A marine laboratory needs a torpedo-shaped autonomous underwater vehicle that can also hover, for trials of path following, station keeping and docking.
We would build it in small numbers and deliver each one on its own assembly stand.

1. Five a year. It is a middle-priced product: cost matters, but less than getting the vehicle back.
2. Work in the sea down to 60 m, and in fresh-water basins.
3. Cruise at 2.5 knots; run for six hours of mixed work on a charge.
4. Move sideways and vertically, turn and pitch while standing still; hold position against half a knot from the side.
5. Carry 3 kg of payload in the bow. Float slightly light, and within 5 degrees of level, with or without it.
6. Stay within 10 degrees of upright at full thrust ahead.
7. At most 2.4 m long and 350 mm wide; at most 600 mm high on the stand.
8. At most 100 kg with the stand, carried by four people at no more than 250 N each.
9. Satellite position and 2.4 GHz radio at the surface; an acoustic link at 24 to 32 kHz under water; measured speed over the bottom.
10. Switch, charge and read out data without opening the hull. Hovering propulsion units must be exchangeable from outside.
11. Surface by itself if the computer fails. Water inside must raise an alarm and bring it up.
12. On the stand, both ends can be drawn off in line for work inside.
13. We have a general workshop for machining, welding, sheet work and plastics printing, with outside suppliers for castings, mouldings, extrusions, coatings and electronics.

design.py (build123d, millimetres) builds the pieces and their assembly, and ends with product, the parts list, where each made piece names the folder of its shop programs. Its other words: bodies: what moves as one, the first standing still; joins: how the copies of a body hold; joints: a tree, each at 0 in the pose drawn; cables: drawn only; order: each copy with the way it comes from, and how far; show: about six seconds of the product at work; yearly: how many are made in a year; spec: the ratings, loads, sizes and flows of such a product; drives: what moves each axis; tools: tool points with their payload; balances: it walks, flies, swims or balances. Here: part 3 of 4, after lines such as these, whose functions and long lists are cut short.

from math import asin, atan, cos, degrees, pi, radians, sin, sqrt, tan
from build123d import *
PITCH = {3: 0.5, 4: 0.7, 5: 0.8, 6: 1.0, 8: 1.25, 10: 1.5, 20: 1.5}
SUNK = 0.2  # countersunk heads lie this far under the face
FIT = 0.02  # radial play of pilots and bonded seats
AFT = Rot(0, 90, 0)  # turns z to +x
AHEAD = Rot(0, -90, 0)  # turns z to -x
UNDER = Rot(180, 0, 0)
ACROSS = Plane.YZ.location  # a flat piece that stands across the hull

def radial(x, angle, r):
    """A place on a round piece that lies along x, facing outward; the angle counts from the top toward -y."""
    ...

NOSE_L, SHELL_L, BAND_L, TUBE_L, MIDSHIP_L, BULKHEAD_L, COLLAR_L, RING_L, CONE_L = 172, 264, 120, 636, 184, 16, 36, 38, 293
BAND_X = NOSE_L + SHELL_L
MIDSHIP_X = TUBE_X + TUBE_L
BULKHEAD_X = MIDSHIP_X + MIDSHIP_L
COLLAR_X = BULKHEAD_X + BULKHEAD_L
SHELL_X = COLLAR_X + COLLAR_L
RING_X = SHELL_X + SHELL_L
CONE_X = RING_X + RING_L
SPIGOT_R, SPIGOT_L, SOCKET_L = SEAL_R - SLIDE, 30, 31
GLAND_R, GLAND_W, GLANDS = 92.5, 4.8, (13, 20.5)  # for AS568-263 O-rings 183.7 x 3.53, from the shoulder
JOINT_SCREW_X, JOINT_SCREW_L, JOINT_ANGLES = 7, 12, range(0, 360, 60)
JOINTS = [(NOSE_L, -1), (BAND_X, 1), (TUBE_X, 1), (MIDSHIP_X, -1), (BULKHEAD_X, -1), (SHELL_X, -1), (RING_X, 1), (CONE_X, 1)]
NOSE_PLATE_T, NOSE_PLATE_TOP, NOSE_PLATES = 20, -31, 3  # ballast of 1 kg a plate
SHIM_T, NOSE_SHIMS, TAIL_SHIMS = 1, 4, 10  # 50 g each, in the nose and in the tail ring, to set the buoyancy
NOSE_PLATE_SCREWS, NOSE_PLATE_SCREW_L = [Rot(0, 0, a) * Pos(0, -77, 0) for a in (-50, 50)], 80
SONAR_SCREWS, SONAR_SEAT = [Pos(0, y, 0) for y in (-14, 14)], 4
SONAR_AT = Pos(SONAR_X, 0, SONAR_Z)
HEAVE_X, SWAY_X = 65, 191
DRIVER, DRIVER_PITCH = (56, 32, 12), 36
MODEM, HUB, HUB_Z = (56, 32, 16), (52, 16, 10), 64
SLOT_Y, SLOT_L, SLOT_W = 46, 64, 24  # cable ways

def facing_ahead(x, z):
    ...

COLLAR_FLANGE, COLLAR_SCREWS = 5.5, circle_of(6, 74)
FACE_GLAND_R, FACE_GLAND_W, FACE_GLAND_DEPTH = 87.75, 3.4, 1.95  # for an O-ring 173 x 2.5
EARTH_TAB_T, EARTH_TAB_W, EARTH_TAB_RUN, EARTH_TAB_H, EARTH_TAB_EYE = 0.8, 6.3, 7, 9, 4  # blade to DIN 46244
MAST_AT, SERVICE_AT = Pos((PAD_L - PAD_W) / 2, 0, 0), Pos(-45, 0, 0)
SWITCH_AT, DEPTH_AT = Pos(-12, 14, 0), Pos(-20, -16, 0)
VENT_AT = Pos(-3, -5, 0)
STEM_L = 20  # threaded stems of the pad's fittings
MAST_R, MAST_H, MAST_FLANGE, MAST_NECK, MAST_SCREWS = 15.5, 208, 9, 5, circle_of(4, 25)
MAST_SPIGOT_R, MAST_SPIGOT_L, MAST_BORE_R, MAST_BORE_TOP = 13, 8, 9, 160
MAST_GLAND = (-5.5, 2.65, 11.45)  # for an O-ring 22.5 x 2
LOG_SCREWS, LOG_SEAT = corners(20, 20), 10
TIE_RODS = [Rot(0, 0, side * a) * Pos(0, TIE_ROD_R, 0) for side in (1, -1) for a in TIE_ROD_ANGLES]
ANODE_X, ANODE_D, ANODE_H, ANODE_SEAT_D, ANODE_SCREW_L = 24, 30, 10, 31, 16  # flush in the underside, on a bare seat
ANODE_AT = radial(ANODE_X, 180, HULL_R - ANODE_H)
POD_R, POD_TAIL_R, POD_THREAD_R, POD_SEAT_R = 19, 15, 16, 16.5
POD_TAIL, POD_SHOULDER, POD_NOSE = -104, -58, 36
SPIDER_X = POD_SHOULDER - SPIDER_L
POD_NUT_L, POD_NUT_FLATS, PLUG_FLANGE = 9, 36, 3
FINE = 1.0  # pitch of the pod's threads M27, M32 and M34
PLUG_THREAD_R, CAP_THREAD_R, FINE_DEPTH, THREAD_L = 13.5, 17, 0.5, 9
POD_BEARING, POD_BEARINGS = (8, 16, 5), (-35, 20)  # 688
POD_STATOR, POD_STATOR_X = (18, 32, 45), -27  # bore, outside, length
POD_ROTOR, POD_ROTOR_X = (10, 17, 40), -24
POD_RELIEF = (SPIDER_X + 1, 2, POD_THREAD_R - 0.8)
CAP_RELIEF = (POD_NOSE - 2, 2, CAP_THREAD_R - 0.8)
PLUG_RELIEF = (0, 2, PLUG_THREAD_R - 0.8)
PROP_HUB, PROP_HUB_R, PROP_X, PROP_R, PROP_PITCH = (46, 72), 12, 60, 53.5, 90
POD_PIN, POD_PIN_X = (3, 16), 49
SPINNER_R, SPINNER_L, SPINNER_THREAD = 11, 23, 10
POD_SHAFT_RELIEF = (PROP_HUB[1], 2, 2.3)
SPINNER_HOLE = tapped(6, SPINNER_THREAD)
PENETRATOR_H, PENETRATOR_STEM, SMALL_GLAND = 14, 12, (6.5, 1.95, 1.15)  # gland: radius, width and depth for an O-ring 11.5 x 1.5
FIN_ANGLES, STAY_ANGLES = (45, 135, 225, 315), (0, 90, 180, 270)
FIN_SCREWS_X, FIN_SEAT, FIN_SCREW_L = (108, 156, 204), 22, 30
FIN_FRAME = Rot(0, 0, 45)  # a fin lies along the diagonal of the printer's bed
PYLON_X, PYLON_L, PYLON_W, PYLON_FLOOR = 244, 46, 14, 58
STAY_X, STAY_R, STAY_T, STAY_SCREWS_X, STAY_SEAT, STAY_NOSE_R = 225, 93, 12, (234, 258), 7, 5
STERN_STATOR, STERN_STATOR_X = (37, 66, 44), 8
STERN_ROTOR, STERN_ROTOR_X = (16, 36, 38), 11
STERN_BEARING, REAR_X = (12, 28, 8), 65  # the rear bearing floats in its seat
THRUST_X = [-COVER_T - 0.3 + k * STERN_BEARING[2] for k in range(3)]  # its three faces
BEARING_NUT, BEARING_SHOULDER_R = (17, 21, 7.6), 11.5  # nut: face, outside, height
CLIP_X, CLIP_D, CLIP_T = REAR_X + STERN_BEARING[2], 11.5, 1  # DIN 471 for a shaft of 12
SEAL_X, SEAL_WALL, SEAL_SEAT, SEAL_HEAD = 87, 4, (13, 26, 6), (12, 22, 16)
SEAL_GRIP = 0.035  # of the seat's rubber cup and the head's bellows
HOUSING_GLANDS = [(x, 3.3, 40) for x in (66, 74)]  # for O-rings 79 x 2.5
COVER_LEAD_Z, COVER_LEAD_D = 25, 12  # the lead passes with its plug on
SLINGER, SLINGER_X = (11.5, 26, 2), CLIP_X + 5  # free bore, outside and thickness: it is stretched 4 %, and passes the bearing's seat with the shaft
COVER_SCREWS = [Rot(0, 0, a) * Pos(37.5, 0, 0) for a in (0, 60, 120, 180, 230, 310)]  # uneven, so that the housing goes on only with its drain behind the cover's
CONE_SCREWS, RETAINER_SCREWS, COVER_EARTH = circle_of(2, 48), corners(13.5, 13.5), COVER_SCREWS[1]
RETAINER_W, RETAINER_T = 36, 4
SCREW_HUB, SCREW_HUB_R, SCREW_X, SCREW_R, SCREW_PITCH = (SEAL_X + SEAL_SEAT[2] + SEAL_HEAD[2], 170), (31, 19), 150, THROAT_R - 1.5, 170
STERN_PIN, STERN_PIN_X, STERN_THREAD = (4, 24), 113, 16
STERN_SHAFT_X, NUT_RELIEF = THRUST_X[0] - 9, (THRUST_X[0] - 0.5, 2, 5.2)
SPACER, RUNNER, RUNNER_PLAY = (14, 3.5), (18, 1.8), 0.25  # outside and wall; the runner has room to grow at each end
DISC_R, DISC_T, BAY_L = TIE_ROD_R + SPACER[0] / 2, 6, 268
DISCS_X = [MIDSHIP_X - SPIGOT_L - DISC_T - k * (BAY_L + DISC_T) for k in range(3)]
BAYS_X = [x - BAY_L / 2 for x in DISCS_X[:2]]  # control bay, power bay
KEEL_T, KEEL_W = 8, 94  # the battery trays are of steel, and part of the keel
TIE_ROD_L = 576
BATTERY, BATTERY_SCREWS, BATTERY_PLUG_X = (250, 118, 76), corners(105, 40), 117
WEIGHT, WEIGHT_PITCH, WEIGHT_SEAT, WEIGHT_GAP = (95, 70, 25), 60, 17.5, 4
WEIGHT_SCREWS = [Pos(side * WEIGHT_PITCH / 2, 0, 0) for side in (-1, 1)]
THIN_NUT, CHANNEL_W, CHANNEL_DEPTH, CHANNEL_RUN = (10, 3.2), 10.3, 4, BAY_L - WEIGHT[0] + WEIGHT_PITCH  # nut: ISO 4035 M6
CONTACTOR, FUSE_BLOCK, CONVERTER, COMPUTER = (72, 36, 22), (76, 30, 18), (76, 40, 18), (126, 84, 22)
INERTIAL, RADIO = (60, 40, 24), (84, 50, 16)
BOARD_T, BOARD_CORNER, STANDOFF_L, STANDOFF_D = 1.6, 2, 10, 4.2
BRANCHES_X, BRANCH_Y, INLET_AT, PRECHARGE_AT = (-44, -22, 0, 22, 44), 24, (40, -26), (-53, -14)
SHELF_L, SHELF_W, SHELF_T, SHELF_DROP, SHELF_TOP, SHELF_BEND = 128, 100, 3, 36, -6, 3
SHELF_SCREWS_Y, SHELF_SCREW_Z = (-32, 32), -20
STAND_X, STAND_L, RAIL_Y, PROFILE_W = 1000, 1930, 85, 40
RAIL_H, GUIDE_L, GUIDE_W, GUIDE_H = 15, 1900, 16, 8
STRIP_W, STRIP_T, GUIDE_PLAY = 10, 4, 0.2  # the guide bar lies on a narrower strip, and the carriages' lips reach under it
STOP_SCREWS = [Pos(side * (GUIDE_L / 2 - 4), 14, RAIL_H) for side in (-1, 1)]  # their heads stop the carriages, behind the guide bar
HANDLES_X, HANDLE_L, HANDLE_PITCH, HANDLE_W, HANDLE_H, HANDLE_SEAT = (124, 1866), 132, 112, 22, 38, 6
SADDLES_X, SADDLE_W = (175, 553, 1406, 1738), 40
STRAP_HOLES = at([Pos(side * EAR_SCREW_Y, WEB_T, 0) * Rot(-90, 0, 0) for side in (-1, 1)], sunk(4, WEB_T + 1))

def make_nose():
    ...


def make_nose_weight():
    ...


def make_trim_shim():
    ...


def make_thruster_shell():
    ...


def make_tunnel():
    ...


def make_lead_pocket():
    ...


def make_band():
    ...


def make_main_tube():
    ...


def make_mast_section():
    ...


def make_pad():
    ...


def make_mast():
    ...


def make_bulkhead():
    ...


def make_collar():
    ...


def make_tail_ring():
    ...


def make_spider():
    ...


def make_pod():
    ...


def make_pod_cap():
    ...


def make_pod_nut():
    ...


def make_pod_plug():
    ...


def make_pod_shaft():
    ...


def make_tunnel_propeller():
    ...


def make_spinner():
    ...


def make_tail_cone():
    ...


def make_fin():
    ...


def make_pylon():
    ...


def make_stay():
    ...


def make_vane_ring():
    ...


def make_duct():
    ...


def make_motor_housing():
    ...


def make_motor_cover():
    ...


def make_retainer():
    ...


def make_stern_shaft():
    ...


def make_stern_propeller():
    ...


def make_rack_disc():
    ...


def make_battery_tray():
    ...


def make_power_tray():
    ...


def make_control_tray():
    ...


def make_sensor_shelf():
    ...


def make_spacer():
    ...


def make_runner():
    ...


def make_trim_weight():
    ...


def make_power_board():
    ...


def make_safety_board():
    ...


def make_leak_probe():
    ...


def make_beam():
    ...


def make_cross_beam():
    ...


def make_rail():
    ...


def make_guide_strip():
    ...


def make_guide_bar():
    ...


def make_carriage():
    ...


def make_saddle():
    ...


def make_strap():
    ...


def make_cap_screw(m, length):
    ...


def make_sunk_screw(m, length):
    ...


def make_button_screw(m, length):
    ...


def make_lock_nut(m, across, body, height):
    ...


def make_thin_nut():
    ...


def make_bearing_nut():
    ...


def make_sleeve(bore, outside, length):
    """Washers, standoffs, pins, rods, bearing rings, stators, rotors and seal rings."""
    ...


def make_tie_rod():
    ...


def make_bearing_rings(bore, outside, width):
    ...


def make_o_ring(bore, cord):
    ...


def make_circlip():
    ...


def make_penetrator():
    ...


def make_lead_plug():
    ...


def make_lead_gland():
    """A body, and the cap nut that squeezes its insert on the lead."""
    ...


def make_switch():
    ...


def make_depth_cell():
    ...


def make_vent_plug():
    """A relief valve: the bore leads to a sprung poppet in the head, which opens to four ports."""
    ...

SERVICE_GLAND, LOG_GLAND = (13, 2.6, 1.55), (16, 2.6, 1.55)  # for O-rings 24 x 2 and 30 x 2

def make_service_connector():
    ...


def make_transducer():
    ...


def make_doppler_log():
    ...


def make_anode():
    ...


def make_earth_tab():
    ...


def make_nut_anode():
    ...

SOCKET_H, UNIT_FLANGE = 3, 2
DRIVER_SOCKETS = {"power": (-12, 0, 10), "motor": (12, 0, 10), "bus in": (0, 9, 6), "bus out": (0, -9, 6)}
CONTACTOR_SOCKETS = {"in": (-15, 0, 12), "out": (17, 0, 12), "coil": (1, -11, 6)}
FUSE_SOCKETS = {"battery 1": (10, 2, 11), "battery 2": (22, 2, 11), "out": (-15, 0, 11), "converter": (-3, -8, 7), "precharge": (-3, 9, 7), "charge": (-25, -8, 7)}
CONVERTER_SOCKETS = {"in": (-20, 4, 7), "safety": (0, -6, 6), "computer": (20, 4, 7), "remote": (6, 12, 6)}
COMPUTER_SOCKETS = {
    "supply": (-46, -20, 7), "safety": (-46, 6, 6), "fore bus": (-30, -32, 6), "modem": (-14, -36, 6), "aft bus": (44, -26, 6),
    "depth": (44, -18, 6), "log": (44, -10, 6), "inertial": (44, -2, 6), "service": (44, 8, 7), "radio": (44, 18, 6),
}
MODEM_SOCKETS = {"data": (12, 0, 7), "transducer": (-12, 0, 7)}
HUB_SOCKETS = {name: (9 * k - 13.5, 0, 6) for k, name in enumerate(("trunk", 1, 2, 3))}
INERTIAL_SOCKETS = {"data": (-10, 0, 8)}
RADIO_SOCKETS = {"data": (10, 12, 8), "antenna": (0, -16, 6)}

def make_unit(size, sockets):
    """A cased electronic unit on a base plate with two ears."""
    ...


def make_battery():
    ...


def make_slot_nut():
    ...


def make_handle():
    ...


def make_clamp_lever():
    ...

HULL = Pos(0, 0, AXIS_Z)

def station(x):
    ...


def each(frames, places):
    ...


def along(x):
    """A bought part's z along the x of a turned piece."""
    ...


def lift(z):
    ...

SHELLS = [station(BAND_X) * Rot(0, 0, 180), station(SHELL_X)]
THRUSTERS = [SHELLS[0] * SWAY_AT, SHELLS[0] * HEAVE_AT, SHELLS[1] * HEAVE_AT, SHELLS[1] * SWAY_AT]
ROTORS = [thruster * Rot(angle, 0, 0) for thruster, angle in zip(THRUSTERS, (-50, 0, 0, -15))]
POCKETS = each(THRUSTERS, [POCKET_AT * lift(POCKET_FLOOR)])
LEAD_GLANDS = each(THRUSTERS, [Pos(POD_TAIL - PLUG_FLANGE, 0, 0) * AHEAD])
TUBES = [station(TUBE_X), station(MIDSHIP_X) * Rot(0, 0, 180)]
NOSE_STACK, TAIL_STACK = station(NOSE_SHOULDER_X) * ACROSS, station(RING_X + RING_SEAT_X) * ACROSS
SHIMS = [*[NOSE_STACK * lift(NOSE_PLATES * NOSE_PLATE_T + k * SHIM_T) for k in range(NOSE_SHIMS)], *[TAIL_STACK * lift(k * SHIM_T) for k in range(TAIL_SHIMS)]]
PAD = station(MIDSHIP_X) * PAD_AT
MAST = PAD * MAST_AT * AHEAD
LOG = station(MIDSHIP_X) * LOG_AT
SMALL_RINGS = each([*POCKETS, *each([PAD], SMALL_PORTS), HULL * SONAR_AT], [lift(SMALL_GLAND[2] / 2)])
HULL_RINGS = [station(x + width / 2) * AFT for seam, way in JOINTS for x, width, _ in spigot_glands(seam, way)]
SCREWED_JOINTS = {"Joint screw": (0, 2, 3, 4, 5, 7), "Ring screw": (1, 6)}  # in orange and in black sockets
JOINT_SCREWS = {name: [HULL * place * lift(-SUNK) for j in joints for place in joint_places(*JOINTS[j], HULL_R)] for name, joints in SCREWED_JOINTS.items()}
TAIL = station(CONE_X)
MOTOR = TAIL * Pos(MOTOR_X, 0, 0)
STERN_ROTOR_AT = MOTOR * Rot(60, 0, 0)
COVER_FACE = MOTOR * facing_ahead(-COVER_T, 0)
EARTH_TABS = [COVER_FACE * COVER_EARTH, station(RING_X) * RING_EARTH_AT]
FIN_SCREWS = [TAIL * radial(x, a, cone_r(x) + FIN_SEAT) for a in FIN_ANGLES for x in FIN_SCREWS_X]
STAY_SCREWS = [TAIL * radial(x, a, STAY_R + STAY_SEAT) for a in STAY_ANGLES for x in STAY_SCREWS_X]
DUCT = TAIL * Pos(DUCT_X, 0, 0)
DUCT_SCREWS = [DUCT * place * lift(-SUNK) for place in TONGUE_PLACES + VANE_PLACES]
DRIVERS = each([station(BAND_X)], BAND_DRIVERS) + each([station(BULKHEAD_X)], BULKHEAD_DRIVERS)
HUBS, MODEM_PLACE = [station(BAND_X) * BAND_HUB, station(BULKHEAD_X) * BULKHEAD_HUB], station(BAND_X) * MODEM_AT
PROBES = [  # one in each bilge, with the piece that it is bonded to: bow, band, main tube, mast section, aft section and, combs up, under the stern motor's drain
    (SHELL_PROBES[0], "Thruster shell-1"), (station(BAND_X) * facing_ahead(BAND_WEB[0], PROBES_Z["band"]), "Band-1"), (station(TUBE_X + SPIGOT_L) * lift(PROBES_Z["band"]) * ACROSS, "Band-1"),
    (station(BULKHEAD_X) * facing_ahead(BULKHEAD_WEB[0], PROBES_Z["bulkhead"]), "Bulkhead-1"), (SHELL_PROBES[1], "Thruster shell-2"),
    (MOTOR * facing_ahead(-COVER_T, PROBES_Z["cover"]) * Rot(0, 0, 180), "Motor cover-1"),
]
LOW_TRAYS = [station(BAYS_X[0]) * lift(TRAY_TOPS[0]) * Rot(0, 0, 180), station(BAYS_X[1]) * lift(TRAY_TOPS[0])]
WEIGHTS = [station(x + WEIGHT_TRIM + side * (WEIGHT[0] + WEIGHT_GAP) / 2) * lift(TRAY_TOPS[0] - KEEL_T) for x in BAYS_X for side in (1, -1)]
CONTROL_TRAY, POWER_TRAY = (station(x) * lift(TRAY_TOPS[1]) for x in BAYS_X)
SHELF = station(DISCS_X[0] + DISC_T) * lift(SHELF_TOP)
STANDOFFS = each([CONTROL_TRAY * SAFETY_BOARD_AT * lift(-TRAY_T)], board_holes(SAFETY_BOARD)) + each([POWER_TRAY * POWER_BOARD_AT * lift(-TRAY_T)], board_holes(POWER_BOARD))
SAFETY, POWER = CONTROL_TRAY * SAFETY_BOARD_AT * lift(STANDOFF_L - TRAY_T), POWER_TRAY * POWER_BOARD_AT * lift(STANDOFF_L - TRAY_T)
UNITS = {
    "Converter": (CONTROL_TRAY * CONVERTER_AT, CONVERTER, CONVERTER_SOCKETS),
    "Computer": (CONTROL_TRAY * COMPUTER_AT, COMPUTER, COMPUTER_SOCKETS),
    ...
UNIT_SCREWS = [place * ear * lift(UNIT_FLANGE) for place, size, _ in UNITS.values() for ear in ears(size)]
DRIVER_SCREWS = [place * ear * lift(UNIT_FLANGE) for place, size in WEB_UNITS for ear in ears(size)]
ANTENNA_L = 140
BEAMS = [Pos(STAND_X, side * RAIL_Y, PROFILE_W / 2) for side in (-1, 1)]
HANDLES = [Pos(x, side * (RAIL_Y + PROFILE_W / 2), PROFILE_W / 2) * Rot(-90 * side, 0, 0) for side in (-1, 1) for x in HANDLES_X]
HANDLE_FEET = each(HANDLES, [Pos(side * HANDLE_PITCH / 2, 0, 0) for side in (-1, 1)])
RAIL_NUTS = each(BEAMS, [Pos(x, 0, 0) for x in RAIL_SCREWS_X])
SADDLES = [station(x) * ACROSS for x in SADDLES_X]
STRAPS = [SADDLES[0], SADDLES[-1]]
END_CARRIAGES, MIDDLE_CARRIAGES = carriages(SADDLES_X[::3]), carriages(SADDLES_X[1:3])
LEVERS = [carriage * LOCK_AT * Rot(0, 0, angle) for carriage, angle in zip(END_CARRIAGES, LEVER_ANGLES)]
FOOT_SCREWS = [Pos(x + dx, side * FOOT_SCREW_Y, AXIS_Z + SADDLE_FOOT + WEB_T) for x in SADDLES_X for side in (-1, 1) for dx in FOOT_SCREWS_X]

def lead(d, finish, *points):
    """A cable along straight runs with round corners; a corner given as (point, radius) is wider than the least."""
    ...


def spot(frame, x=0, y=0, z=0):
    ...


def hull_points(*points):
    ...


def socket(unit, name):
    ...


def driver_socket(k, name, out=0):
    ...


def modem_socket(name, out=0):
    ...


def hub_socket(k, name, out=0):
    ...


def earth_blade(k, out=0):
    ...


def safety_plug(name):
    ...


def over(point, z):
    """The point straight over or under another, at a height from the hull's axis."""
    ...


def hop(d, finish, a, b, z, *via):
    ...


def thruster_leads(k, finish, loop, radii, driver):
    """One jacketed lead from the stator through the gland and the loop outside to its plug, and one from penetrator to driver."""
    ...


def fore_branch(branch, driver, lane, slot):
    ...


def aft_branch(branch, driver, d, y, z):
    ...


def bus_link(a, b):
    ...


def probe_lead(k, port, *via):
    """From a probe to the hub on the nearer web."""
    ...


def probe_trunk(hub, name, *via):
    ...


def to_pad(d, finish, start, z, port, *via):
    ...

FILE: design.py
def harness():
    batteries = [spot(tray, BATTERY_PLUG_X, 0, BATTERY[2] + SOCKET_H) for tray in LOW_TRAYS]
    fore_vertical, fore_side, aft_vertical, aft_side = BAND_X - HEAVE_X, BAND_X - SWAY_X, SHELL_X + HEAVE_X, SHELL_X + SWAY_X
    drop, stern_turn = DISCS_X[2] - 26, driver_socket(4, "motor", 21)
    band_hub, bulkhead_hub = (hub_socket(k, "trunk", 14).X for k in range(2))
    fore_bus, aft_bus, modem, log, antenna = (socket("Computer", "fore bus"), socket("Computer", "aft bus"), socket("Computer", "modem"), socket("Computer", "log"), socket("Radio", "antenna"))
    return [
        hop(7, "red rubber", batteries[1], socket("Fuse block", "battery 1"), 76),
        hop(7, "red rubber", batteries[0], socket("Fuse block", "battery 2"), 78),
        hop(7, "red rubber", socket("Fuse block", "out"), socket("Contactor", "in"), 80),
        hop(7, "red rubber", socket("Contactor", "out"), spot(POWER, *INLET_AT, BOARD_T), 80),
        fore_branch(0, 0, 24, 18),
        fore_branch(1, 1, 38, -18),
        aft_branch(2, 3, 5, 44, 56),
        aft_branch(3, 2, 5, 37, 60),
        aft_branch(4, 4, 6, 29, 63),
        *thruster_leads(0, "black rubber", 148, (26, 44), 0),
        *thruster_leads(1, "black rubber", 141, (20, 37), 1),
        *thruster_leads(2, "#e8452c rubber", 176, (41, 41), 3),
        *thruster_leads(3, "black rubber", 148, (26, 44), 2),
        lead(
            6, "black rubber", driver_socket(4, "motor"), stern_turn,
            *hull_points((stern_turn.X, -SLOT_Y, 13), (SHELL_X - 20, -SLOT_Y, 13), (SHELL_X + 15, -56, 36), (aft_vertical, -68, 52), (aft_side - 66, -52, 66), (aft_side, -20, 74), (CONE_X + 40, 0, COVER_LEAD_Z)),
            spot(MOTOR, STERN_STATOR_X, 0, COVER_LEAD_Z),
        ),
        lead(2.5, "green rubber", earth_blade(0), earth_blade(0, 25), earth_blade(1, 25), earth_blade(1)),
        hop(4, "red rubber", socket("Fuse block", "converter"), socket("Converter", "in"), 66),
        hop(4, "yellow rubber", socket("Converter", "computer"), socket("Computer", "supply"), 70),
        hop(3, "yellow rubber", socket("Converter", "safety"), safety_plug("supply"), 63),
        hop(3, "yellow rubber", safety_plug("coil"), socket("Contactor", "coil"), 67, (DISCS_X[1] + 50, -13, 67)),
        hop(3, "red rubber", socket("Fuse block", "precharge"), safety_plug("precharge in"), 72),
        hop(3, "red rubber", safety_plug("precharge out"), spot(POWER, *PRECHARGE_AT, BOARD_T), 76, (DISCS_X[1], 12, 76)),
        hop(3, "grey rubber", safety_plug("computer"), socket("Computer", "safety"), 67),
        to_pad(3, "yellow rubber", safety_plug("switch"), 68, SWITCH_AT * Pos(0, 1.6, 0), (BAYS_X[0], 19, 68), (MIDSHIP_X, 19, 66)),
        to_pad(2.5, "white rubber", socket("Converter", "remote"), 74, SWITCH_AT * Pos(0, -1.6, 0), (BAYS_X[0], 14, 74), (BAYS_X[0] + 110, 14, 74), (MIDSHIP_X - 10, 14, 68)),
        to_pad(3, "grey rubber", socket("Computer", "depth"), 67, DEPTH_AT),
        to_pad(4, "blue rubber", socket("Computer", "service"), 71, SERVICE_AT * Pos(0, 3, 0)),
        to_pad(4, "red rubber", socket("Fuse block", "charge"), 70, SERVICE_AT * Pos(0, -3, 0), (DISCS_X[1], -56, 52), (DISCS_X[0], -55, 47)),
        hop(3, "grey rubber", socket("Computer", "inertial"), socket("Inertial unit", "data"), 67),
        hop(4, "grey rubber", socket("Computer", "radio"), socket("Radio", "data"), 70),
        lead(3, "black rubber", antenna, over(antenna, 40), over(spot(MAST), 40), spot(MAST, MAST_BORE_TOP - ANTENNA_L)),
        lead(3, "grey rubber", log, over(log, 67), *hull_points((MIDSHIP_X + 20, -26, 52), (MIDSHIP_X + 118, -30, 30), (MIDSHIP_X + 118, -20, -40)), over(spot(LOG), -52), spot(LOG)),
        lead(3, "blue rubber", aft_bus, over(aft_bus, 66.5), *hull_points((MIDSHIP_X + 110, -34, 55)), driver_socket(4, "bus in", 26), driver_socket(4, "bus in")),
        bus_link(4, 2),
        bus_link(2, 3),
        lead(
            3, "blue rubber", fore_bus, over(fore_bus, 66.5), *hull_points((BAYS_X[0] - 10, -46, 63), (drop, -44, 63), (drop, -SLOT_Y, 18), (BAND_X + 74, -SLOT_Y, 18)),
            driver_socket(0, "bus in", 13), driver_socket(0, "bus in"),
        ),
        bus_link(0, 1),
        lead(
            4, "grey rubber", modem, over(modem, 74), *hull_points((BAYS_X[0], -52, 59), (drop, -52, 57), (drop, -50, 0), (modem_socket("data", 14).X, -50, 0)),
            modem_socket("data", 14), modem_socket("data"),
        ),
        lead(
            3, "grey rubber", modem_socket("transducer"), modem_socket("transducer", 40),
            *hull_points((BAND_X - 14, -58, 30), (fore_vertical, -70, 42), (fore_side + 66, -52, 66), (fore_side, -20, 74)), over(spot(HULL * SONAR_AT), 60), spot(HULL * SONAR_AT),
        ),
        probe_trunk(0, "fore probes", (band_hub - 4, 53, 45), (band_hub - 4, 53, 4), (drop - 10, 53, 4), (drop + 14, 56, 52), (BAYS_X[0] - 100, 56, 52)),
        probe_lead(0, 3, (fore_side, -27, -68), (fore_side + 66, -55, -56), (fore_vertical, -70, -36), (BAND_X - 15, -55, -16), (BAND_X + 40, -45, 55)),
        probe_lead(1, 2, (band_hub - 12, -64, -40), (band_hub - 12, -64, 45)),
        probe_lead(2, 1, (drop + 14, 40, -40), (drop - 10, 53, -6), (band_hub - 14, 53, -6), (band_hub - 14, 50, 55)),
        probe_trunk(1, "aft probes", (MIDSHIP_X + 100, 55, 48), (BAYS_X[0] + 10, 55, 52)),
        probe_lead(3, 3, (bulkhead_hub - 12, -62, -36), (bulkhead_hub - 12, -62, 42)),
        probe_lead(
            4, 1, (aft_side, 27, -68), (aft_side - 66, 55, -56), (aft_vertical, 70, -36), (SHELL_X + 15, 55, -16), (SHELL_X - 22, SLOT_Y, 4),
            (bulkhead_hub - 8, SLOT_Y, 4), (bulkhead_hub - 8, SLOT_Y, 40),
        ),
        probe_lead(
            5, 2, (CONE_X + 60, 10, -24), (RING_X + 20, 10, -24), (RING_X - 14, 20, -66), (aft_side, 30, -72), (aft_side - 66, 55, -60), (aft_vertical, 70, -40), (SHELL_X + 15, 56, -20),
            (SHELL_X - 22, SLOT_Y, 0), (bulkhead_hub - 13, SLOT_Y, 0), (bulkhead_hub - 13, SLOT_Y, 40),
        ),
    ]


# ================================================================ order of assembly
X, Y, Z = Vector(1, 0, 0), Vector(0, 1, 0), Vector(0, 0, 1)


def heading(place, axis=Z):
    return spot(place, *axis) - place.position


def numbered(name, numbers):
    return [f"{name}-{n}" for n in numbers]


def put(copies, way=None, travel=0):
    step = {"put": [copies] if isinstance(copies, str) else copies}
    return {**step, "from": list(way), "travel": travel} if way else step


def one_by_one(name, places, numbers, travel):
    """Each copy comes in along its own axis."""
    return [put(f"{name}-{n}", heading(places[n - 1]), travel) for n in numbers]


def built_aside(name, steps, way, travel):
    return [{"group": name, "steps": steps}, put(f"@{name}", way, travel)]


def seals(joint):
    """The O-rings of a joint's spigot."""
    return [put(f"Hull O-ring-{2 * joint + n}", X * JOINTS[joint][1], SPIGOT_L) for n in (1, 2)]


def joint_screws(joint):
    name = next(name for name, joints in SCREWED_JOINTS.items() if joint in joints)
    first = len(JOINT_ANGLES) * SCREWED_JOINTS[name].index(joint) + 1
    return one_by_one(name, JOINT_SCREWS[name], range(first, first + len(JOINT_ANGLES)), 20)


def tunnel_steps(k):
    n, out = k + 1, heading(THRUSTERS[k], X)
    return [*built_aside(f"tunnel {n}", [put(f"Tunnel-{n}"), put(f"Spider-{n}", -out, 60)], out, 210), put(f"Lead pocket-{n}", -out, 40)]


def thruster_steps(k):
    n, out, rear, front = k + 1, heading(THRUSTERS[k], X), 2 * k + 1, 2 * k + 2
    rotor = [
        put(f"Pod shaft-{n}"), put(f"Pod rotor-{n}", -out, 80),
        put([f"Pod bearing inner-{rear}", f"Pod bearing outer-{rear}"], -out, 10),
    ]
    cap = [put(f"Pod cap-{n}"), put([f"Pod bearing inner-{front}", f"Pod bearing outer-{front}"], -out, 10)]
    pod = [
        put(f"Pod-{n}"), put(f"Pod stator-{n}", out, 90), *built_aside(f"rotor {n}", rotor, out, 100), *built_aside(f"cap {n}", cap, out, 70),
        put(f"Pod pin-{n}", heading(ROTORS[k]), 20), put(f"Pod plug-{n}", -out, 15), put(f"Lead gland-{n}", -out, 15),
    ]
    return [
        *built_aside(f"pod {n}", pod, out, 230), put(f"Pod nut-{n}", -out, 45), put(f"Tunnel propeller-{n}", out, 60), put(f"Spinner-{n}", out, 35),
        *built_aside(f"penetrator {n}", [put(f"Penetrator-{n}"), put(f"Port O-ring-{n}", out, 12)], -out, 35), put(f"Lead plug-{n}", -out, 20),
    ]


def section_steps(n, joints, probe):
    both, outboard = (2 * n - 2, 2 * n - 1), heading(SHELLS[n - 1], X)
    return [
        put(f"Thruster shell-{n}"), *[s for k in both for s in tunnel_steps(k)], *[s for k in both for s in thruster_steps(k)], *[s for j in joints for s in seals(j)],
        {"put": [f"Leak probe-{probe}"], "path": [list(16 * Z), list(45 * outboard)]},
    ]


def unit_steps(name):
    k = list(UNITS).index(name)
    return [put(f"{name}-1", Z, 40), put(numbered("Unit screw", (2 * k + 1, 2 * k + 2)), Z, 30)]


def upper_tray_steps(tray, board, first, units):
    four = range(first, first + 4)
    return [put(tray), put(numbered("Standoff", four), -Z, 15), put(board, Z, 20), put(numbered("Board screw", four), Z, 15), *[s for u in units for s in unit_steps(u)]]


def bay_steps(n, upper):
    four = range(4 * n - 3, 4 * n + 1)
    lower = [
        put(f"Battery tray-{n}"), put(numbered("Weight nut", four), Z, 10), put(numbered("Trim weight", (2 * n - 1, 2 * n)), -Z, 20), put(numbered("Weight screw", four), -Z, 35),
    ]
    return [
        *[put(numbered(name, four), -X, TIE_ROD_L) for name in ("Spacer", "Runner")], *built_aside(f"keel {n}", lower, -X, TIE_ROD_L),
        *built_aside(f"upper tray {n}", upper, -X, TIE_ROD_L), put(f"Rack disc-{n + 1}", -X, TIE_ROD_L),
    ]


def sealed_fitting(name, ring, way):
    return built_aside(name.lower(), [put(f"{name}-1"), put(ring, -way, 25)], way, 25)


def vehicle_steps():
    shelf = [put("Rack disc-1"), put("Sensor shelf-1", X, 20), put(numbered("Shelf screw", (1, 2)), -X, 20), put(numbered("Shelf nut", (1, 2)), X, 15)]
    shelf += [*unit_steps("Inertial unit"), *unit_steps("Radio")]
    band = [
        put("Band-1"), put([*numbered("Motor driver", (1, 2)), "Modem-1", "Probe hub-1"], -X, 115), put(numbered("Driver screw", (1, 2, 3, 4, 11, 12, 13, 14)), -X, 115), put("Leak probe-2", -X, 115),
        *seals(2), put("Leak probe-3", X, 10),
    ]
    bulkhead = [
        put("Bulkhead-1"), put([*numbered("Motor driver", (3, 4, 5)), "Probe hub-2"], -X, 50), put(numbered("Driver screw", (5, 6, 7, 8, 9, 10, 15, 16)), -X, 50), put("Leak probe-4", -X, 50),
        *seals(4), put("Collar O-ring-1", X, 10), put("Collar-1", X, 10), put(numbered("Collar screw", range(1, 7)), X, 45),
    ]
    cover = [put("Motor cover-1"), *[put([f"Thrust bearing inner-{n}", f"Thrust bearing outer-{n}"], -X, 20) for n in (2, 1)]]
    # Shaft, rotor and all three bearings go in and come out together on the cover, through the stator's bore
    shaft = [
        put("Stern shaft-1"), put("Stern rotor-1", -X, 80), put(["Rear bearing inner-1", "Rear bearing outer-1"], X, 130), put("Shaft clip-1", X, 120), put("Slinger-1", X, 120),
        *built_aside("motor cover", cover, -X, 30), put("Bearing nut-1", -X, 15), put("Retainer-1", -X, 15), put(numbered("Retainer screw", range(1, 5)), -X, 15), put("Leak probe-6", -X, 10),
    ]
    motor = [put("Motor housing-1"), put("Stern stator-1", -X, 60), put("Motor O-ring-2", -X, 80), put("Motor O-ring-1", -X, 80)]
    tail = [
        put("Tail cone-1"), *built_aside("stern motor", motor, X, 100), *built_aside("stern shaft", shaft, -X, 400),
        put("Earth tab-1", -X, 220), put(numbered("Cover screw", range(1, 9)), -X, 220), put(["Seal seat-1", "Seal head-1"], X, 100), put("Stern pin-1", heading(STERN_ROTOR_AT), 30),
        put("Stern propeller-1", X, 80), put("Nut anode-1", X, 20),
        *[put(f"Fin-{n}", heading(radial(0, a, 0)), 40) for n, a in enumerate(FIN_ANGLES, 1)], *one_by_one("Fin screw", FIN_SCREWS, range(1, 13), 60),
        *[put(f"{name}-{n}", heading(radial(0, a, 0)), 30) for name in ("Pylon", "Stay") for n, a in enumerate(STAY_ANGLES, 1)], *one_by_one("Stay screw", STAY_SCREWS, range(1, 9), 60),
        put("Duct-1", X, 100), put("Vane ring-1", X, 40), *one_by_one("Duct screw", DUCT_SCREWS, range(1, 9), 20),
    ]
    shims = [put(f"Trim shim-{n}", X, 50) for n in range(1, len(SHIMS) + 1)]
    nose = [
        put("Nose-1"), *sealed_fitting("Transducer", "Port O-ring-8", Z), put(numbered("Transducer screw", (1, 2)), Z, 35),
        *[put(f"Nose weight-{n}", X, 100) for n in range(1, NOSE_PLATES + 1)], *shims[:NOSE_SHIMS], put(numbered("Nose weight screw", (1, 2)), X, 120),
    ]
    ring = [put("Tail ring-1"), *seals(7), *shims[NOSE_SHIMS:], put(numbered("Shim screw", (1, 2)), X, 40), put("Earth tab-2", X, 25), put("Earth screw-1", X, 35)]
    # After body and bow are built whole: their leads plug into the drivers, the modem and the hubs on a web, while the joint at that web is open
    after_body = [
        *bulkhead, *built_aside("aft section", section_steps(2, (5, 6), 5), X, 40), *joint_screws(5),
        *built_aside("tail ring", ring, X, 40), *joint_screws(6), *built_aside("tail", tail, X, 40), *joint_screws(7),
    ]
    bow = [*section_steps(1, (0, 1), 1), *built_aside("nose", nose, -X, 40), *joint_screws(0)]
    return [
        put("Mast section-1"), put("Pad-1", Z, 20), put("Hull anode-1", -Z, 15), put("Anode screw-1", -Z, 20),
        *built_aside("mast", [put("Mast-1"), put("Antenna-1", -Z, 175), put("Mast O-ring-1", -Z, 12)], Z, 20), put(numbered("Mast screw", range(1, 5)), Z, 20),
        *sealed_fitting("Service connector", "Service O-ring-1", Z), *sealed_fitting("Depth cell", "Port O-ring-6", Z), *sealed_fitting("Switch", "Port O-ring-5", Z),
        *sealed_fitting("Vent plug", "Port O-ring-7", Z), *sealed_fitting("Doppler log", "Log O-ring-1", -Z), put(numbered("Log screw", range(1, 5)), -Z, 25),
        *seals(3), put(numbered("Tie rod", range(1, 5)), -X, 20), *built_aside("sensor shelf", shelf, -X, TIE_ROD_L + SHELF_L),
        *bay_steps(1, upper_tray_steps("Control tray-1", "Safety board-1", 1, ("Converter", "Computer"))),
        *bay_steps(2, upper_tray_steps("Power tray-1", "Power board-1", 5, ("Contactor", "Fuse block"))),
        put(numbered("Rod washer", range(1, 5)), -X, 25), put(numbered("Rod nut", range(1, 5)), -X, 25),
        put(numbered("Battery", (1, 2)), -Y, 160), put(numbered("Battery screw", range(1, 9)), -Z, 45),
        *built_aside("main tube", [put("Main tube-1"), put("Main tube-2", X, 20)], -X, TUBE_L), *joint_screws(3),
        *built_aside("band", band, -X, 40), *joint_screws(2),
        *built_aside("after body", after_body, X, 40), *joint_screws(4),
        *built_aside("bow", bow, -X, 40), *joint_screws(1),
    ]


def saddle_steps(n, carriage, first):
    """A saddle slides on from the nearer end of the guide bars."""
    steps = [put(f"Saddle-{n}"), put(numbered(carriage, (first, first + 1)), -Z, 15), put(numbered("Foot screw", range(4 * n - 3, 4 * n + 1)), Z, 20)]
    return built_aside(f"saddle {n}", steps, X if SADDLES_X[n - 1] > STAND_X else -X, STAND_L / 2)


def stand_steps():
    return [
        put("Beam-1"), put(numbered("Slot nut", range(11, 15)), X, STAND_L), put(numbered("Cross beam", (1, 2)), Y, 20), put(numbered("Frame screw", (1, 2)), -Y, 65),
        put("Beam-2", Y, 20), put(numbered("Slot nut", range(15, 19)), X, STAND_L), put(numbered("Frame screw", (3, 4)), Y, 65),
        put(numbered("Slot nut", range(1, 11)), X, STAND_L), *[put(numbered(name, (1, 2)), Z, 20) for name in ("Rail", "Guide strip", "Guide bar")], put(numbered("Rail screw", range(1, 11)), Z, 35),
        *one_by_one("Handle", HANDLES, range(1, 5), 20), *one_by_one("Handle screw", HANDLE_FEET, range(1, 9), 50),
        *saddle_steps(2, "Middle carriage", 1), *saddle_steps(1, "End carriage", 1), *saddle_steps(3, "Middle carriage", 3), *saddle_steps(4, "End carriage", 3),
        put(numbered("Stop screw", range(1, 5)), Z, 15), *one_by_one("Clamp lever", LEVERS, range(1, 5), 20),
    ]


# ================================================================ assembly
if __name__ == "__main__":
    nose_weight, shell, tunnel, spider, lead_pocket = make_nose_weight(), make_thruster_shell(), make_tunnel(), make_spider(), make_lead_pocket()
    pod, pod_cap, pod_nut, pod_plug, pod_shaft = make_pod(), make_pod_cap(), make_pod_nut(), make_pod_plug(), make_pod_shaft()
    tunnel_propeller, spinner, fin, pylon, stay = make_tunnel_propeller(), make_spinner(), make_fin(), make_pylon(), make_stay()
    rack_disc, spacer, battery_tray, trim_weight, leak_probe = make_rack_disc(), make_spacer(), make_battery_tray(), make_trim_weight(), make_leak_probe()
    beam, cross_beam, rail, guide_bar, carriage, saddle, strap = make_beam(), make_cross_beam(), make_rail(), make_guide_bar(), make_carriage(), make_saddle(), make_strap()
    pod_stator, pod_rotor, pod_pin = make_sleeve(*POD_STATOR), make_sleeve(*POD_ROTOR), make_sleeve(0, *POD_PIN)
    pod_inner, pod_outer = make_bearing_rings(*POD_BEARING)
    stern_inner, stern_outer = make_bearing_rings(*STERN_BEARING)
    hull_ring, port_ring, motor_ring = make_o_ring(2 * GLAND_R, 3.5), make_o_ring(11.5, 1.5), make_o_ring(2 * HOUSING_GLANDS[0][2], 2.5)  # as stretched into their grooves
    main_tube, trim_shim, guide_strip, runner, earth_tab = make_main_tube(), make_trim_shim(), make_guide_strip(), make_runner(), make_earth_tab()
    penetrator, lead_plug, lead_gland = make_penetrator(), make_lead_plug(), make_lead_gland()
    battery, driver, hub = make_battery(), make_unit(DRIVER, DRIVER_SOCKETS), make_unit(HUB, HUB_SOCKETS)
    m4_nut, m6_nut, thin_nut = make_lock_nut(4, 7, 3.2, 5), make_lock_nut(6, 10, 5.2, 7), make_thin_nut()
    tie_rod, washer, standoff = make_tie_rod(), make_sleeve(6.4, 12, 1.6), make_sleeve(3, STANDOFF_D, STANDOFF_L)
    slot_nut, handle, clamp_lever = make_slot_nut(), make_handle(), make_clamp_lever()
    m3x6, m3x8, m3x10, m3x14 = (make_cap_screw(3, length) for length in (6, 8, 10, 14))
    m4x12, m4x16, m4x20, m4x30, m4x50 = (make_cap_screw(4, length) for length in (12, 16, 20, FIN_SCREW_L, 50))
    m5x12, m5x16, m8x60 = make_cap_screw(5, 12), make_cap_screw(5, 16), make_button_screw(8, 60)
    m6x20, m6x25, m6x80 = (make_cap_screw(6, length) for length in (20, 25, NOSE_PLATE_SCREW_L))
    sunk4x12, sunk4x20, sunk5x30 = make_sunk_screw(4, JOINT_SCREW_L), make_sunk_screw(4, 20), make_sunk_screw(5, 30)
    assembly = Compound(children=[
        HULL * make_nose(),  # Nose-1
        HULL * SONAR_AT * make_transducer(),  # Transducer-1
        *[HULL * SONAR_AT * p * lift(SONAR_SEAT) * m3x10 for p in SONAR_SCREWS],  # Transducer screw
        *[NOSE_STACK * lift(k * NOSE_PLATE_T) * nose_weight for k in range(NOSE_PLATES)],  # Nose weight
        *[NOSE_STACK * lift(NOSE_PLATES * NOSE_PLATE_T + NOSE_SHIMS * SHIM_T) * p * m6x80 for p in NOSE_PLATE_SCREWS],  # Nose weight screw
        *[p * trim_shim for p in SHIMS],  # Trim shim
        *[TAIL_STACK * lift(TAIL_SHIMS * SHIM_T) * p * m6x20 for p in NOSE_PLATE_SCREWS],  # Shim screw
        *[p * shell for p in SHELLS],  # Thruster shell
        station(BAND_X) * make_band(),  # Band-1
        *[p * main_tube for p in TUBES],  # Main tube
        station(MIDSHIP_X) * make_mast_section(),  # Mast section-1
        station(MIDSHIP_X) * ANODE_AT * make_anode(),  # Hull anode-1
        station(MIDSHIP_X) * ANODE_AT * lift(ANODE_H - SUNK) * make_sunk_screw(4, ANODE_SCREW_L),  # Anode screw-1
        station(BULKHEAD_X) * make_bulkhead(),  # Bulkhead-1
        station(COLLAR_X) * make_collar(),  # Collar-1

        station(COLLAR_X - FACE_GLAND_DEPTH / 2) * AFT * make_o_ring(173, 2.5),  # Collar O-ring-1
        *[station(COLLAR_X + COLLAR_FLANGE) * ACROSS * p * m4x12 for p in COLLAR_SCREWS],  # Collar screw
        station(RING_X) * make_tail_ring(),  # Tail ring-1
        *[p * hull_ring for p in HULL_RINGS],  # Hull O-ring
        *[p * sunk4x12 for p in JOINT_SCREWS["Joint screw"]],  # Joint screw
        *[p * sunk4x12 for p in JOINT_SCREWS["Ring screw"]],  # Ring screw
        *[p * tunnel for p in THRUSTERS],  # Tunnel
        *[p * Pos(SPIDER_X, 0, 0) * ACROSS * spider for p in THRUSTERS],  # Spider
        *[p * lead_pocket for p in POCKETS],  # Lead pocket
        *[p * pod for p in THRUSTERS],  # Pod
        *[p * pod_cap for p in THRUSTERS],  # Pod cap
        *[p * Pos(SPIDER_X - POD_NUT_L, 0, 0) * pod_nut for p in THRUSTERS],  # Pod nut
        *[p * Pos(POD_TAIL, 0, 0) * pod_plug for p in THRUSTERS],  # Pod plug
        *[p * along(POD_STATOR_X) * pod_stator for p in THRUSTERS],  # Pod stator
        *[p * along(POD_ROTOR_X) * pod_rotor for p in ROTORS],  # Pod rotor
        *[p * along(x) * pod_inner for p in ROTORS for x in POD_BEARINGS],  # Pod bearing inner
        *[p * along(x) * pod_outer for p in THRUSTERS for x in POD_BEARINGS],  # Pod bearing outer
        *[p * pod_shaft for p in ROTORS],  # Pod shaft
        *[p * Pos(POD_PIN_X, 0, -POD_PIN[1] / 2) * pod_pin for p in ROTORS],  # Pod pin
        *[p * tunnel_propeller for p in ROTORS],  # Tunnel propeller
        *[p * Pos(PROP_HUB[1], 0, 0) * spinner for p in ROTORS],  # Spinner
        *[p * lead_gland for p in LEAD_GLANDS],  # Lead gland
        *[p * penetrator for p in POCKETS],  # Penetrator
        *[p * lead_plug for p in POCKETS],  # Lead plug
        *[p * port_ring for p in SMALL_RINGS],  # Port O-ring
        PAD * make_pad(),  # Pad-1
        MAST * make_mast(),  # Mast-1
        MAST * along(MAST_GLAND[0] + MAST_GLAND[1] / 2) * make_o_ring(22.5, 2),  # Mast O-ring-1
        MAST * along(MAST_BORE_TOP - ANTENNA_L) * make_sleeve(0, 2 * MAST_BORE_R - 0.2, ANTENNA_L),  # Antenna-1
        *[PAD * MAST_AT * p * lift(MAST_FLANGE) * m3x14 for p in MAST_SCREWS],  # Mast screw
        PAD * SERVICE_AT * make_service_connector(),  # Service connector-1
        PAD * SERVICE_AT * lift(SERVICE_GLAND[2] / 2) * make_o_ring(24, 2),  # Service O-ring-1
        PAD * SWITCH_AT * make_switch(),  # Switch-1
        PAD * DEPTH_AT * make_depth_cell(),  # Depth cell-1
        PAD * VENT_AT * make_vent_plug(),  # Vent plug-1
        LOG * make_doppler_log(),  # Doppler log-1
        LOG * lift(LOG_GLAND[2] / 2) * make_o_ring(30, 2),  # Log O-ring-1
        *[LOG * p * lift(LOG_SEAT) * m4x16 for p in LOG_SCREWS],  # Log screw
        TAIL * make_tail_cone(),  # Tail cone-1
        *[TAIL * Rot(a, 0, 0) * FIN_FRAME.inverse() * fin for a in FIN_ANGLES],  # Fin
        *[p * m4x30 for p in FIN_SCREWS],  # Fin screw
        *[TAIL * radial(PYLON_X, a, PYLON_FLOOR) * pylon for a in STAY_ANGLES],  # Pylon
        *[TAIL * radial(STAY_X, a, STAY_R) * stay for a in STAY_ANGLES],  # Stay
        *[p * m4x50 for p in STAY_SCREWS],  # Stay screw
        DUCT * make_duct(),  # Duct-1
        DUCT * make_vane_ring(),  # Vane ring-1
        *[p * sunk4x12 for p in DUCT_SCREWS],  # Duct screw
        MOTOR * make_motor_housing(),  # Motor housing-1
        *[MOTOR * along(x + width / 2) * motor_ring for x, width, _ in HOUSING_GLANDS],  # Motor O-ring
        MOTOR * make_motor_cover(),  # Motor cover-1
        *[COVER_FACE * p * lift(EARTH_TAB_T if p is COVER_EARTH else 0) * m4x20 for p in COVER_SCREWS + CONE_SCREWS],  # Cover screw
        *[p * earth_tab for p in EARTH_TABS],  # Earth tab
        EARTH_TABS[1] * lift(EARTH_TAB_T) * m4x12,  # Earth screw-1
        MOTOR * facing_ahead(THRUST_X[0], 0) * make_retainer(),  # Retainer-1
        *[MOTOR * facing_ahead(THRUST_X[0] - RETAINER_T, 0) * p * m3x10 for p in RETAINER_SCREWS],  # Retainer screw
        MOTOR * along(STERN_STATOR_X) * make_sleeve(*STERN_STATOR),  # Stern stator-1
        STERN_ROTOR_AT * along(STERN_ROTOR_X) * make_sleeve(*STERN_ROTOR),  # Stern rotor-1
        STERN_ROTOR_AT * make_stern_shaft(),  # Stern shaft-1
        STERN_ROTOR_AT * along(REAR_X) * stern_inner,  # Rear bearing inner-1
        MOTOR * along(REAR_X) * stern_outer,  # Rear bearing outer-1
        *[STERN_ROTOR_AT * along(x) * stern_inner for x in THRUST_X[:2]],  # Thrust bearing inner
        *[MOTOR * along(x) * stern_outer for x in THRUST_X[:2]],  # Thrust bearing outer
        STERN_ROTOR_AT * Pos(THRUST_X[0], 0, 0) * AHEAD * make_bearing_nut(),  # Bearing nut-1
        STERN_ROTOR_AT * along(CLIP_X) * make_circlip(),  # Shaft clip-1
        STERN_ROTOR_AT * along(SLINGER_X) * make_sleeve(*SLINGER),  # Slinger-1
        MOTOR * along(SEAL_X) * make_sleeve(SEAL_SEAT[0], SEAL_SEAT[1] + SEAL_GRIP, SEAL_SEAT[2]),  # Seal seat-1
        STERN_ROTOR_AT * along(SEAL_X + SEAL_SEAT[2]) * make_sleeve(SEAL_HEAD[0] - 2 * FIT - SEAL_GRIP, *SEAL_HEAD[1:]),  # Seal head-1
        STERN_ROTOR_AT * Pos(STERN_PIN_X, 0, -STERN_PIN[1] / 2) * make_sleeve(0, *STERN_PIN),  # Stern pin-1
        STERN_ROTOR_AT * make_stern_propeller(),  # Stern propeller-1
        STERN_ROTOR_AT * along(SCREW_HUB[1]) * make_nut_anode(),  # Nut anode-1
        *[station(x) * ACROSS * rack_disc for x in DISCS_X],  # Rack disc
        *[HULL * facing_ahead(DISCS_X[0] + DISC_T + 11 - TIE_ROD_L, 0) * p * tie_rod for p in TIE_RODS],  # Tie rod
        *[HULL * facing_ahead(x, 0) * p * spacer for x in DISCS_X[:2] for p in TIE_RODS],  # Spacer
        *[HULL * facing_ahead(x - RUNNER_PLAY, 0) * p * runner for x in DISCS_X[:2] for p in TIE_RODS],  # Runner
        *[HULL * facing_ahead(DISCS_X[2], 0) * p * washer for p in TIE_RODS],  # Rod washer
        *[HULL * facing_ahead(DISCS_X[2] - 1.6, 0) * p * m6_nut for p in TIE_RODS],  # Rod nut
        *[p * battery_tray for p in LOW_TRAYS],  # Battery tray
        *[p * battery for p in LOW_TRAYS],  # Battery
        *[p * lift(-KEEL_T) * UNDER * m5x16 for p in each(LOW_TRAYS, BATTERY_SCREWS)],  # Battery screw
        *[p * trim_weight for p in WEIGHTS],  # Trim weight
        *[p * lift(-WEIGHT_SEAT) * UNDER * m6x25 for p in each(WEIGHTS, WEIGHT_SCREWS)],  # Weight screw
        *[p * lift(KEEL_T - CHANNEL_DEPTH) * thin_nut for p in each(WEIGHTS, WEIGHT_SCREWS)],  # Weight nut
        CONTROL_TRAY * make_control_tray(),  # Control tray-1
        POWER_TRAY * make_power_tray(),  # Power tray-1
        SHELF * make_sensor_shelf(),  # Sensor shelf-1
        *[station(DISCS_X[0]) * Pos(0, y, SHELF_SCREW_Z) * AHEAD * m4x16 for y in SHELF_SCREWS_Y],  # Shelf screw
        *[station(DISCS_X[0] + DISC_T + SHELF_T) * Pos(0, y, SHELF_SCREW_Z) * AFT * m4_nut for y in SHELF_SCREWS_Y],  # Shelf nut
        *[p * standoff for p in STANDOFFS],  # Standoff
        SAFETY * make_safety_board(),  # Safety board-1
        POWER * make_power_board(),  # Power board-1
        *[p * lift(STANDOFF_L + BOARD_T) * m3x6 for p in STANDOFFS],  # Board screw
        *[p * leak_probe for p, _ in PROBES],  # Leak probe
        UNITS["Converter"][0] * make_unit(CONVERTER, CONVERTER_SOCKETS),  # Converter-1
        UNITS["Computer"][0] * make_unit(COMPUTER, COMPUTER_SOCKETS),  # Computer-1
        UNITS["Contactor"][0] * make_unit(CONTACTOR, CONTACTOR_SOCKETS),  # Contactor-1
        UNITS["Fuse block"][0] * make_unit(FUSE_BLOCK, FUSE_SOCKETS),  # Fuse block-1
        UNITS["Inertial unit"][0] * make_unit(INERTIAL, INERTIAL_SOCKETS),  # Inertial unit-1
        UNITS["Radio"][0] * make_unit(RADIO, RADIO_SOCKETS),  # Radio-1
        *[p * m3x6 for p in UNIT_SCREWS],  # Unit screw
        *[p * driver for p in DRIVERS],  # Motor driver
        MODEM_PLACE * make_unit(MODEM, MODEM_SOCKETS),  # Modem-1
        *[p * hub for p in HUBS],  # Probe hub
        *[p * m3x8 for p in DRIVER_SCREWS],  # Driver screw
        *[p * beam for p in BEAMS],  # Beam
        *[Pos(x, 0, PROFILE_W / 2) * Rot(0, 0, 90) * cross_beam for x in HANDLES_X],  # Cross beam
        *[p * m8x60 for p in HANDLES],  # Frame screw
        *[p * lift(PROFILE_W / 2) * rail for p in BEAMS],  # Rail
        *[p * lift(PROFILE_W / 2 + RAIL_H) * guide_strip for p in BEAMS],  # Guide strip
        *[p * lift(PROFILE_W / 2 + RAIL_H + STRIP_T) * guide_bar for p in BEAMS],  # Guide bar
        *[p * lift(PROFILE_W / 2) * stop * m5x12 for p in BEAMS for stop in STOP_SCREWS],  # Stop screw
        *[p * slot_nut for p in RAIL_NUTS + each(HANDLE_FEET, [lift(-PROFILE_W / 2)])],  # Slot nut
        *[p * lift(PROFILE_W / 2 + RAIL_H + GUIDE_H - SUNK) * sunk5x30 for p in RAIL_NUTS],  # Rail screw
        *[p * handle for p in HANDLES],  # Handle
        *[p * lift(HANDLE_SEAT) * m5x16 for p in HANDLE_FEET],  # Handle screw
        *[p * carriage for p in END_CARRIAGES],  # End carriage
        *[p * carriage for p in MIDDLE_CARRIAGES],  # Middle carriage
        *[p * clamp_lever for p in LEVERS],  # Clamp lever
        *[p * saddle for p in SADDLES],  # Saddle
        *[p * m5x16 for p in FOOT_SCREWS],  # Foot screw
        *[p * strap for p in STRAPS],  # Strap
        *[p * hole * lift(-SUNK) * sunk4x20 for p in STRAPS for hole, _ in STRAP_HOLES],  # Strap screw
    ])

ALUMINIUM, STAINLESS, ACETAL, ZIRCONIA = "aluminium 6061-T6", "stainless steel 316", "acetal (POM)", "ceramic ZrO2"
ORANGE, ORANGE_PLASTIC, BLACK, TAN, CREAM = "#f55f28 paint", "#f55f28 plastic", "#16161a paint", "#a88f68 paint", "#d2cbae plastic"


def made(folder, material, finish, **more):
    return {"folder": folder, "material": material, "finish": finish, **more}


def bought(name, finish, grams, **more):
    return {"bought": name, "finish": finish, "grams": grams, **more}


def fastener(name, finish="stainless steel"):
    return {"bought": name, "finish": finish, "material": STAINLESS}  # A4, for sea water


def o_ring(size):
    return {"bought": f"ORING {size}", "material": "rubber NBR"}


def thread(male, d, pitch, start, end):
    return {"male": male, "d": d, "pitch": pitch, "from": list(start), "to": list(end)}


def turned_thread(male, r, x0, x1, pitch=FINE):
    return thread(male, 2 * r, pitch, (x0, 0, 0), (x1, 0, 0))


def stem(m, length=STEM_L):
    return {"material": STAINLESS, "threads": [thread(True, m, PITCH[m], (0, 0, 0), (0, 0, -length))]}


POD_MOTOR = "frameless brushless motor 32 x 45, 24 V 60 W, potted for flooded running, with Hall sensors and a 6 mm water-blocked polyurethane lead whose jacket ends in the potting"
STERN_MOTOR = "frameless brushless motor 66 x 44, 24 V 200 W, with Hall sensors"
THRUST_BEARING = "angular contact ball bearing 7001, 12 x 28 x 8, matched for light preload"
LEAD_CONNECTOR = "push-pull subsea connector, 3 x 8 A and 5 signal contacts, 100 m: bulkhead socket M10 with crimped tails, and cable plug"
FACE_SEAL = "spring-loaded mechanical face seal for a 12 mm shaft, carbon on ceramic, 10 bar"
FOUR = range(1, 5)

product = {
    "name": "Hovering autonomous underwater vehicle on its stand",
    "yearly": 5,
    "pieces": {
        "Nose": made("nose", ACETAL, ORANGE_PLASTIC),
        "Nose weight": made("nose_weight", "mild steel S235", "zinc steel"),
        "Trim shim": made("trim_shim", STAINLESS, "stainless steel"),
        "Thruster shell": made("thruster_shell", ALUMINIUM, ORANGE),
        "Tunnel": made("tunnel", ALUMINIUM, ORANGE, inside="#74767a paint"),
        "Spider": made("spider", ALUMINIUM, "#a09a8c paint"),
        "Lead pocket": made("lead_pocket", ALUMINIUM, BLACK),
        "Band": made("band", ALUMINIUM, BLACK),
        "Main tube": made("main_tube", ALUMINIUM, ORANGE),
        "Mast section": made("mast_section", ALUMINIUM, ORANGE, threads=[thread(False, 6, PITCH[6], spot(p), spot(p, z=-12)) for p in each([facing_ahead(-SPIGOT_L, 0)], TIE_RODS)]),
        "Pad": made("pad", ALUMINIUM, ORANGE),
        "Mast": made("mast", "PVC", ORANGE_PLASTIC),
        "Bulkhead": made("bulkhead", ALUMINIUM, ORANGE),
        "Collar": made("collar", ALUMINIUM, ORANGE),
        "Tail ring": made("tail_ring", ALUMINIUM, BLACK),
        "Pod": made("pod", ALUMINIUM, BLACK, threads=[
            turned_thread(True, POD_THREAD_R, SPIDER_X - POD_NUT_L, POD_RELIEF[0]), turned_thread(False, PLUG_THREAD_R, POD_TAIL, POD_TAIL + THREAD_L),
            turned_thread(False, CAP_THREAD_R, POD_NOSE, POD_NOSE - THREAD_L),
        ]),
        "Pod cap": made("pod_cap", ALUMINIUM, BLACK, threads=[turned_thread(True, CAP_THREAD_R, POD_NOSE - THREAD_L, CAP_RELIEF[0])]),
        "Pod nut": made("pod_nut", ALUMINIUM, TAN, threads=[turned_thread(False, POD_THREAD_R, 0, POD_NUT_L)]),
        "Pod plug": made("pod_plug", ALUMINIUM, TAN, threads=[turned_thread(True, PLUG_THREAD_R, PLUG_RELIEF[1], THREAD_L - 1)]),
        "Pod shaft": made("pod_shaft", STAINLESS, "stainless steel", threads=[turned_thread(True, 3, sum(POD_SHAFT_RELIEF[:2]), PROP_HUB[1] + SPINNER_THREAD)]),
        "Spinner": made("spinner", ALUMINIUM, "aluminium", threads=[turned_thread(False, 3, 0, SPINNER_HOLE["tap_depth"])]),
        "Tunnel propeller": made("tunnel_propeller", "resin", "#7d7d78 plastic"),
        "Tail cone": made("tail_cone", ACETAL, ORANGE_PLASTIC),
        "Fin": made("fin", "ASA", ORANGE_PLASTIC),
        "Pylon": made("pylon", ACETAL, ORANGE_PLASTIC),
        "Stay": made("stay", ALUMINIUM, BLACK),
        "Duct": made("duct", ACETAL, "#1b1a19 plastic"),
        "Vane ring": made("vane_ring", "ASA", "#1b1a19 plastic"),
        "Motor housing": made("motor_housing", ALUMINIUM, ORANGE),
        "Motor cover": made("motor_cover", ALUMINIUM, "aluminium"),
        "Retainer": made("retainer", ALUMINIUM, "aluminium"),
        "Stern shaft": made("stern_shaft", STAINLESS, "stainless steel", threads=[turned_thread(True, 6, STERN_SHAFT_X, NUT_RELIEF[0])]),
        "Stern propeller": made("stern_propeller", "ASA", "#2c2c2c plastic"),
        "Rack disc": made("rack_disc", ALUMINIUM, "aluminium"),
        "Spacer": made("spacer", ALUMINIUM, "aluminium"),
        "Runner": made("runner", "HDPE", "white plastic"),
        "Battery tray": made("battery_tray", STAINLESS, "stainless steel"),
        "Power tray": made("power_tray", ALUMINIUM, "aluminium"),
        "Control tray": made("control_tray", ALUMINIUM, "aluminium"),
        "Sensor shelf": made("sensor_shelf", "aluminium 5052-H32", "aluminium"),
        "Trim weight": made("trim_weight", STAINLESS, "stainless steel"),  # not magnetic, for the compass
        "Power board": made("power_board", "FR4", "green plastic"),
        "Safety board": made("safety_board", "FR4", "green plastic"),
        "Leak probe": made("leak_probe", "FR4", "green plastic"),
        "Beam": made("beam", "aluminium 6063-T6", "aluminium"),
        "Cross beam": made("cross_beam", "aluminium 6063-T6", "aluminium"),
        "Rail": made("rail", ALUMINIUM, BLACK),
        "Guide strip": made("guide_strip", ALUMINIUM, BLACK),
        "Guide bar": made("guide_bar", "stainless steel 304", "stainless steel"),
        "End carriage": made("carriage", ALUMINIUM, BLACK),
        "Middle carriage": made("carriage", ALUMINIUM, "#c4c6c6 paint"),
        "Saddle": made("saddle", ACETAL, CREAM),
        "Strap": made("strap", ACETAL, CREAM),
        "Pod stator": bought(POD_MOTOR, "copper", 165),
        "Pod rotor": bought(POD_MOTOR, "dark grey plastic", 43),
        "Stern stator": bought(STERN_MOTOR, "copper", 620),
        "Stern rotor": bought(STERN_MOTOR, "steel", 235),
        "Pod bearing inner": {"bought": "BEARING 688", "material": ZIRCONIA},  # full ceramic with a PEEK cage, clearance C3, run in water
        "Pod bearing outer": {"bought": "BEARING 688", "material": ZIRCONIA},
        "Rear bearing inner": {"bought": "BEARING 6001"},
        "Rear bearing outer": {"bought": "BEARING 6001"},
        "Thrust bearing inner": bought(THRUST_BEARING, "steel", 7),
        "Thrust bearing outer": bought(THRUST_BEARING, "steel", 16),
        "Bearing nut": bought("self-locking bearing nut GUK M12 x 1", "zinc steel", 10, threads=[thread(False, 12, FINE, (0, 0, 0), (0, 0, BEARING_NUT[2]))]),
        "Seal seat": bought(FACE_SEAL, "white plastic", 9),
        "Seal head": bought(FACE_SEAL, "stainless steel", 18),
        "Slinger": bought("water slinger ring for a 12 mm pump shaft, 11.5 x 26 x 2", "black rubber", 1, material="rubber NBR"),
        "Shaft clip": bought("circlip DIN 471 12 x 1", "steel", 0.5, material="spring steel", flexible=True),
        "Pod pin": fastener("ISO2338 3x16"),
        "Stern pin": fastener("ISO2338 4x24"),
        "Nut anode": bought("propeller lock nut M10, A4, in a zinc anode cap", "zinc", 100, material=STAINLESS, threads=[thread(False, 10, PITCH[10], (0, 0, 0), (0, 0, STERN_THREAD + 4))]),
        "Hull anode": bought(f"zinc button anode {ANODE_D} x {ANODE_H}", "zinc", 47, material="zinc"),
        "Earth tab": bought("angled earth tab 6.3 x 0.8 with an M4 eye, tinned", "steel", 1, material="brass C260"),
        "Hull O-ring": o_ring("183.7x3.53"),
        "Collar O-ring": o_ring("173x2.5"),
        "Motor O-ring": o_ring("79x2.5"),
        "Mast O-ring": o_ring("22.5x2"),
        "Service O-ring": o_ring("24x2"),
        "Log O-ring": o_ring("30x2"),
        "Port O-ring": o_ring("11.5x1.5"),
        # No lead runs through a penetrator, so a socket spanner tightens it; its tails go into their plug's housing once they are inside
        "Penetrator": bought(LEAD_CONNECTOR, "stainless steel", 18, **stem(10, PENETRATOR_STEM)),
        "Lead plug": bought(LEAD_CONNECTOR, "black plastic", 10),
        # The stator goes in lead first; plug and gland turn freely round the lead, the cap nut then takes the pull off the potting, and the lead plug is potted on last. A pod is changed with its lead
        "Lead gland": bought("compression gland M10 for 6 mm cable, with cap nut", "stainless steel", 14, **stem(10, PENETRATOR_STEM)),
        "Service connector": bought("bulkhead connector M20 x 1.5, 8 poles, 10 A for charge and Ethernet, with pressure cap", "stainless steel", 190, **stem(20)),
        "Switch": bought("rotary subsea switch M10, two poles, off - standby - run with detents, 32 V 1 A", "stainless steel", 36, **stem(10)),
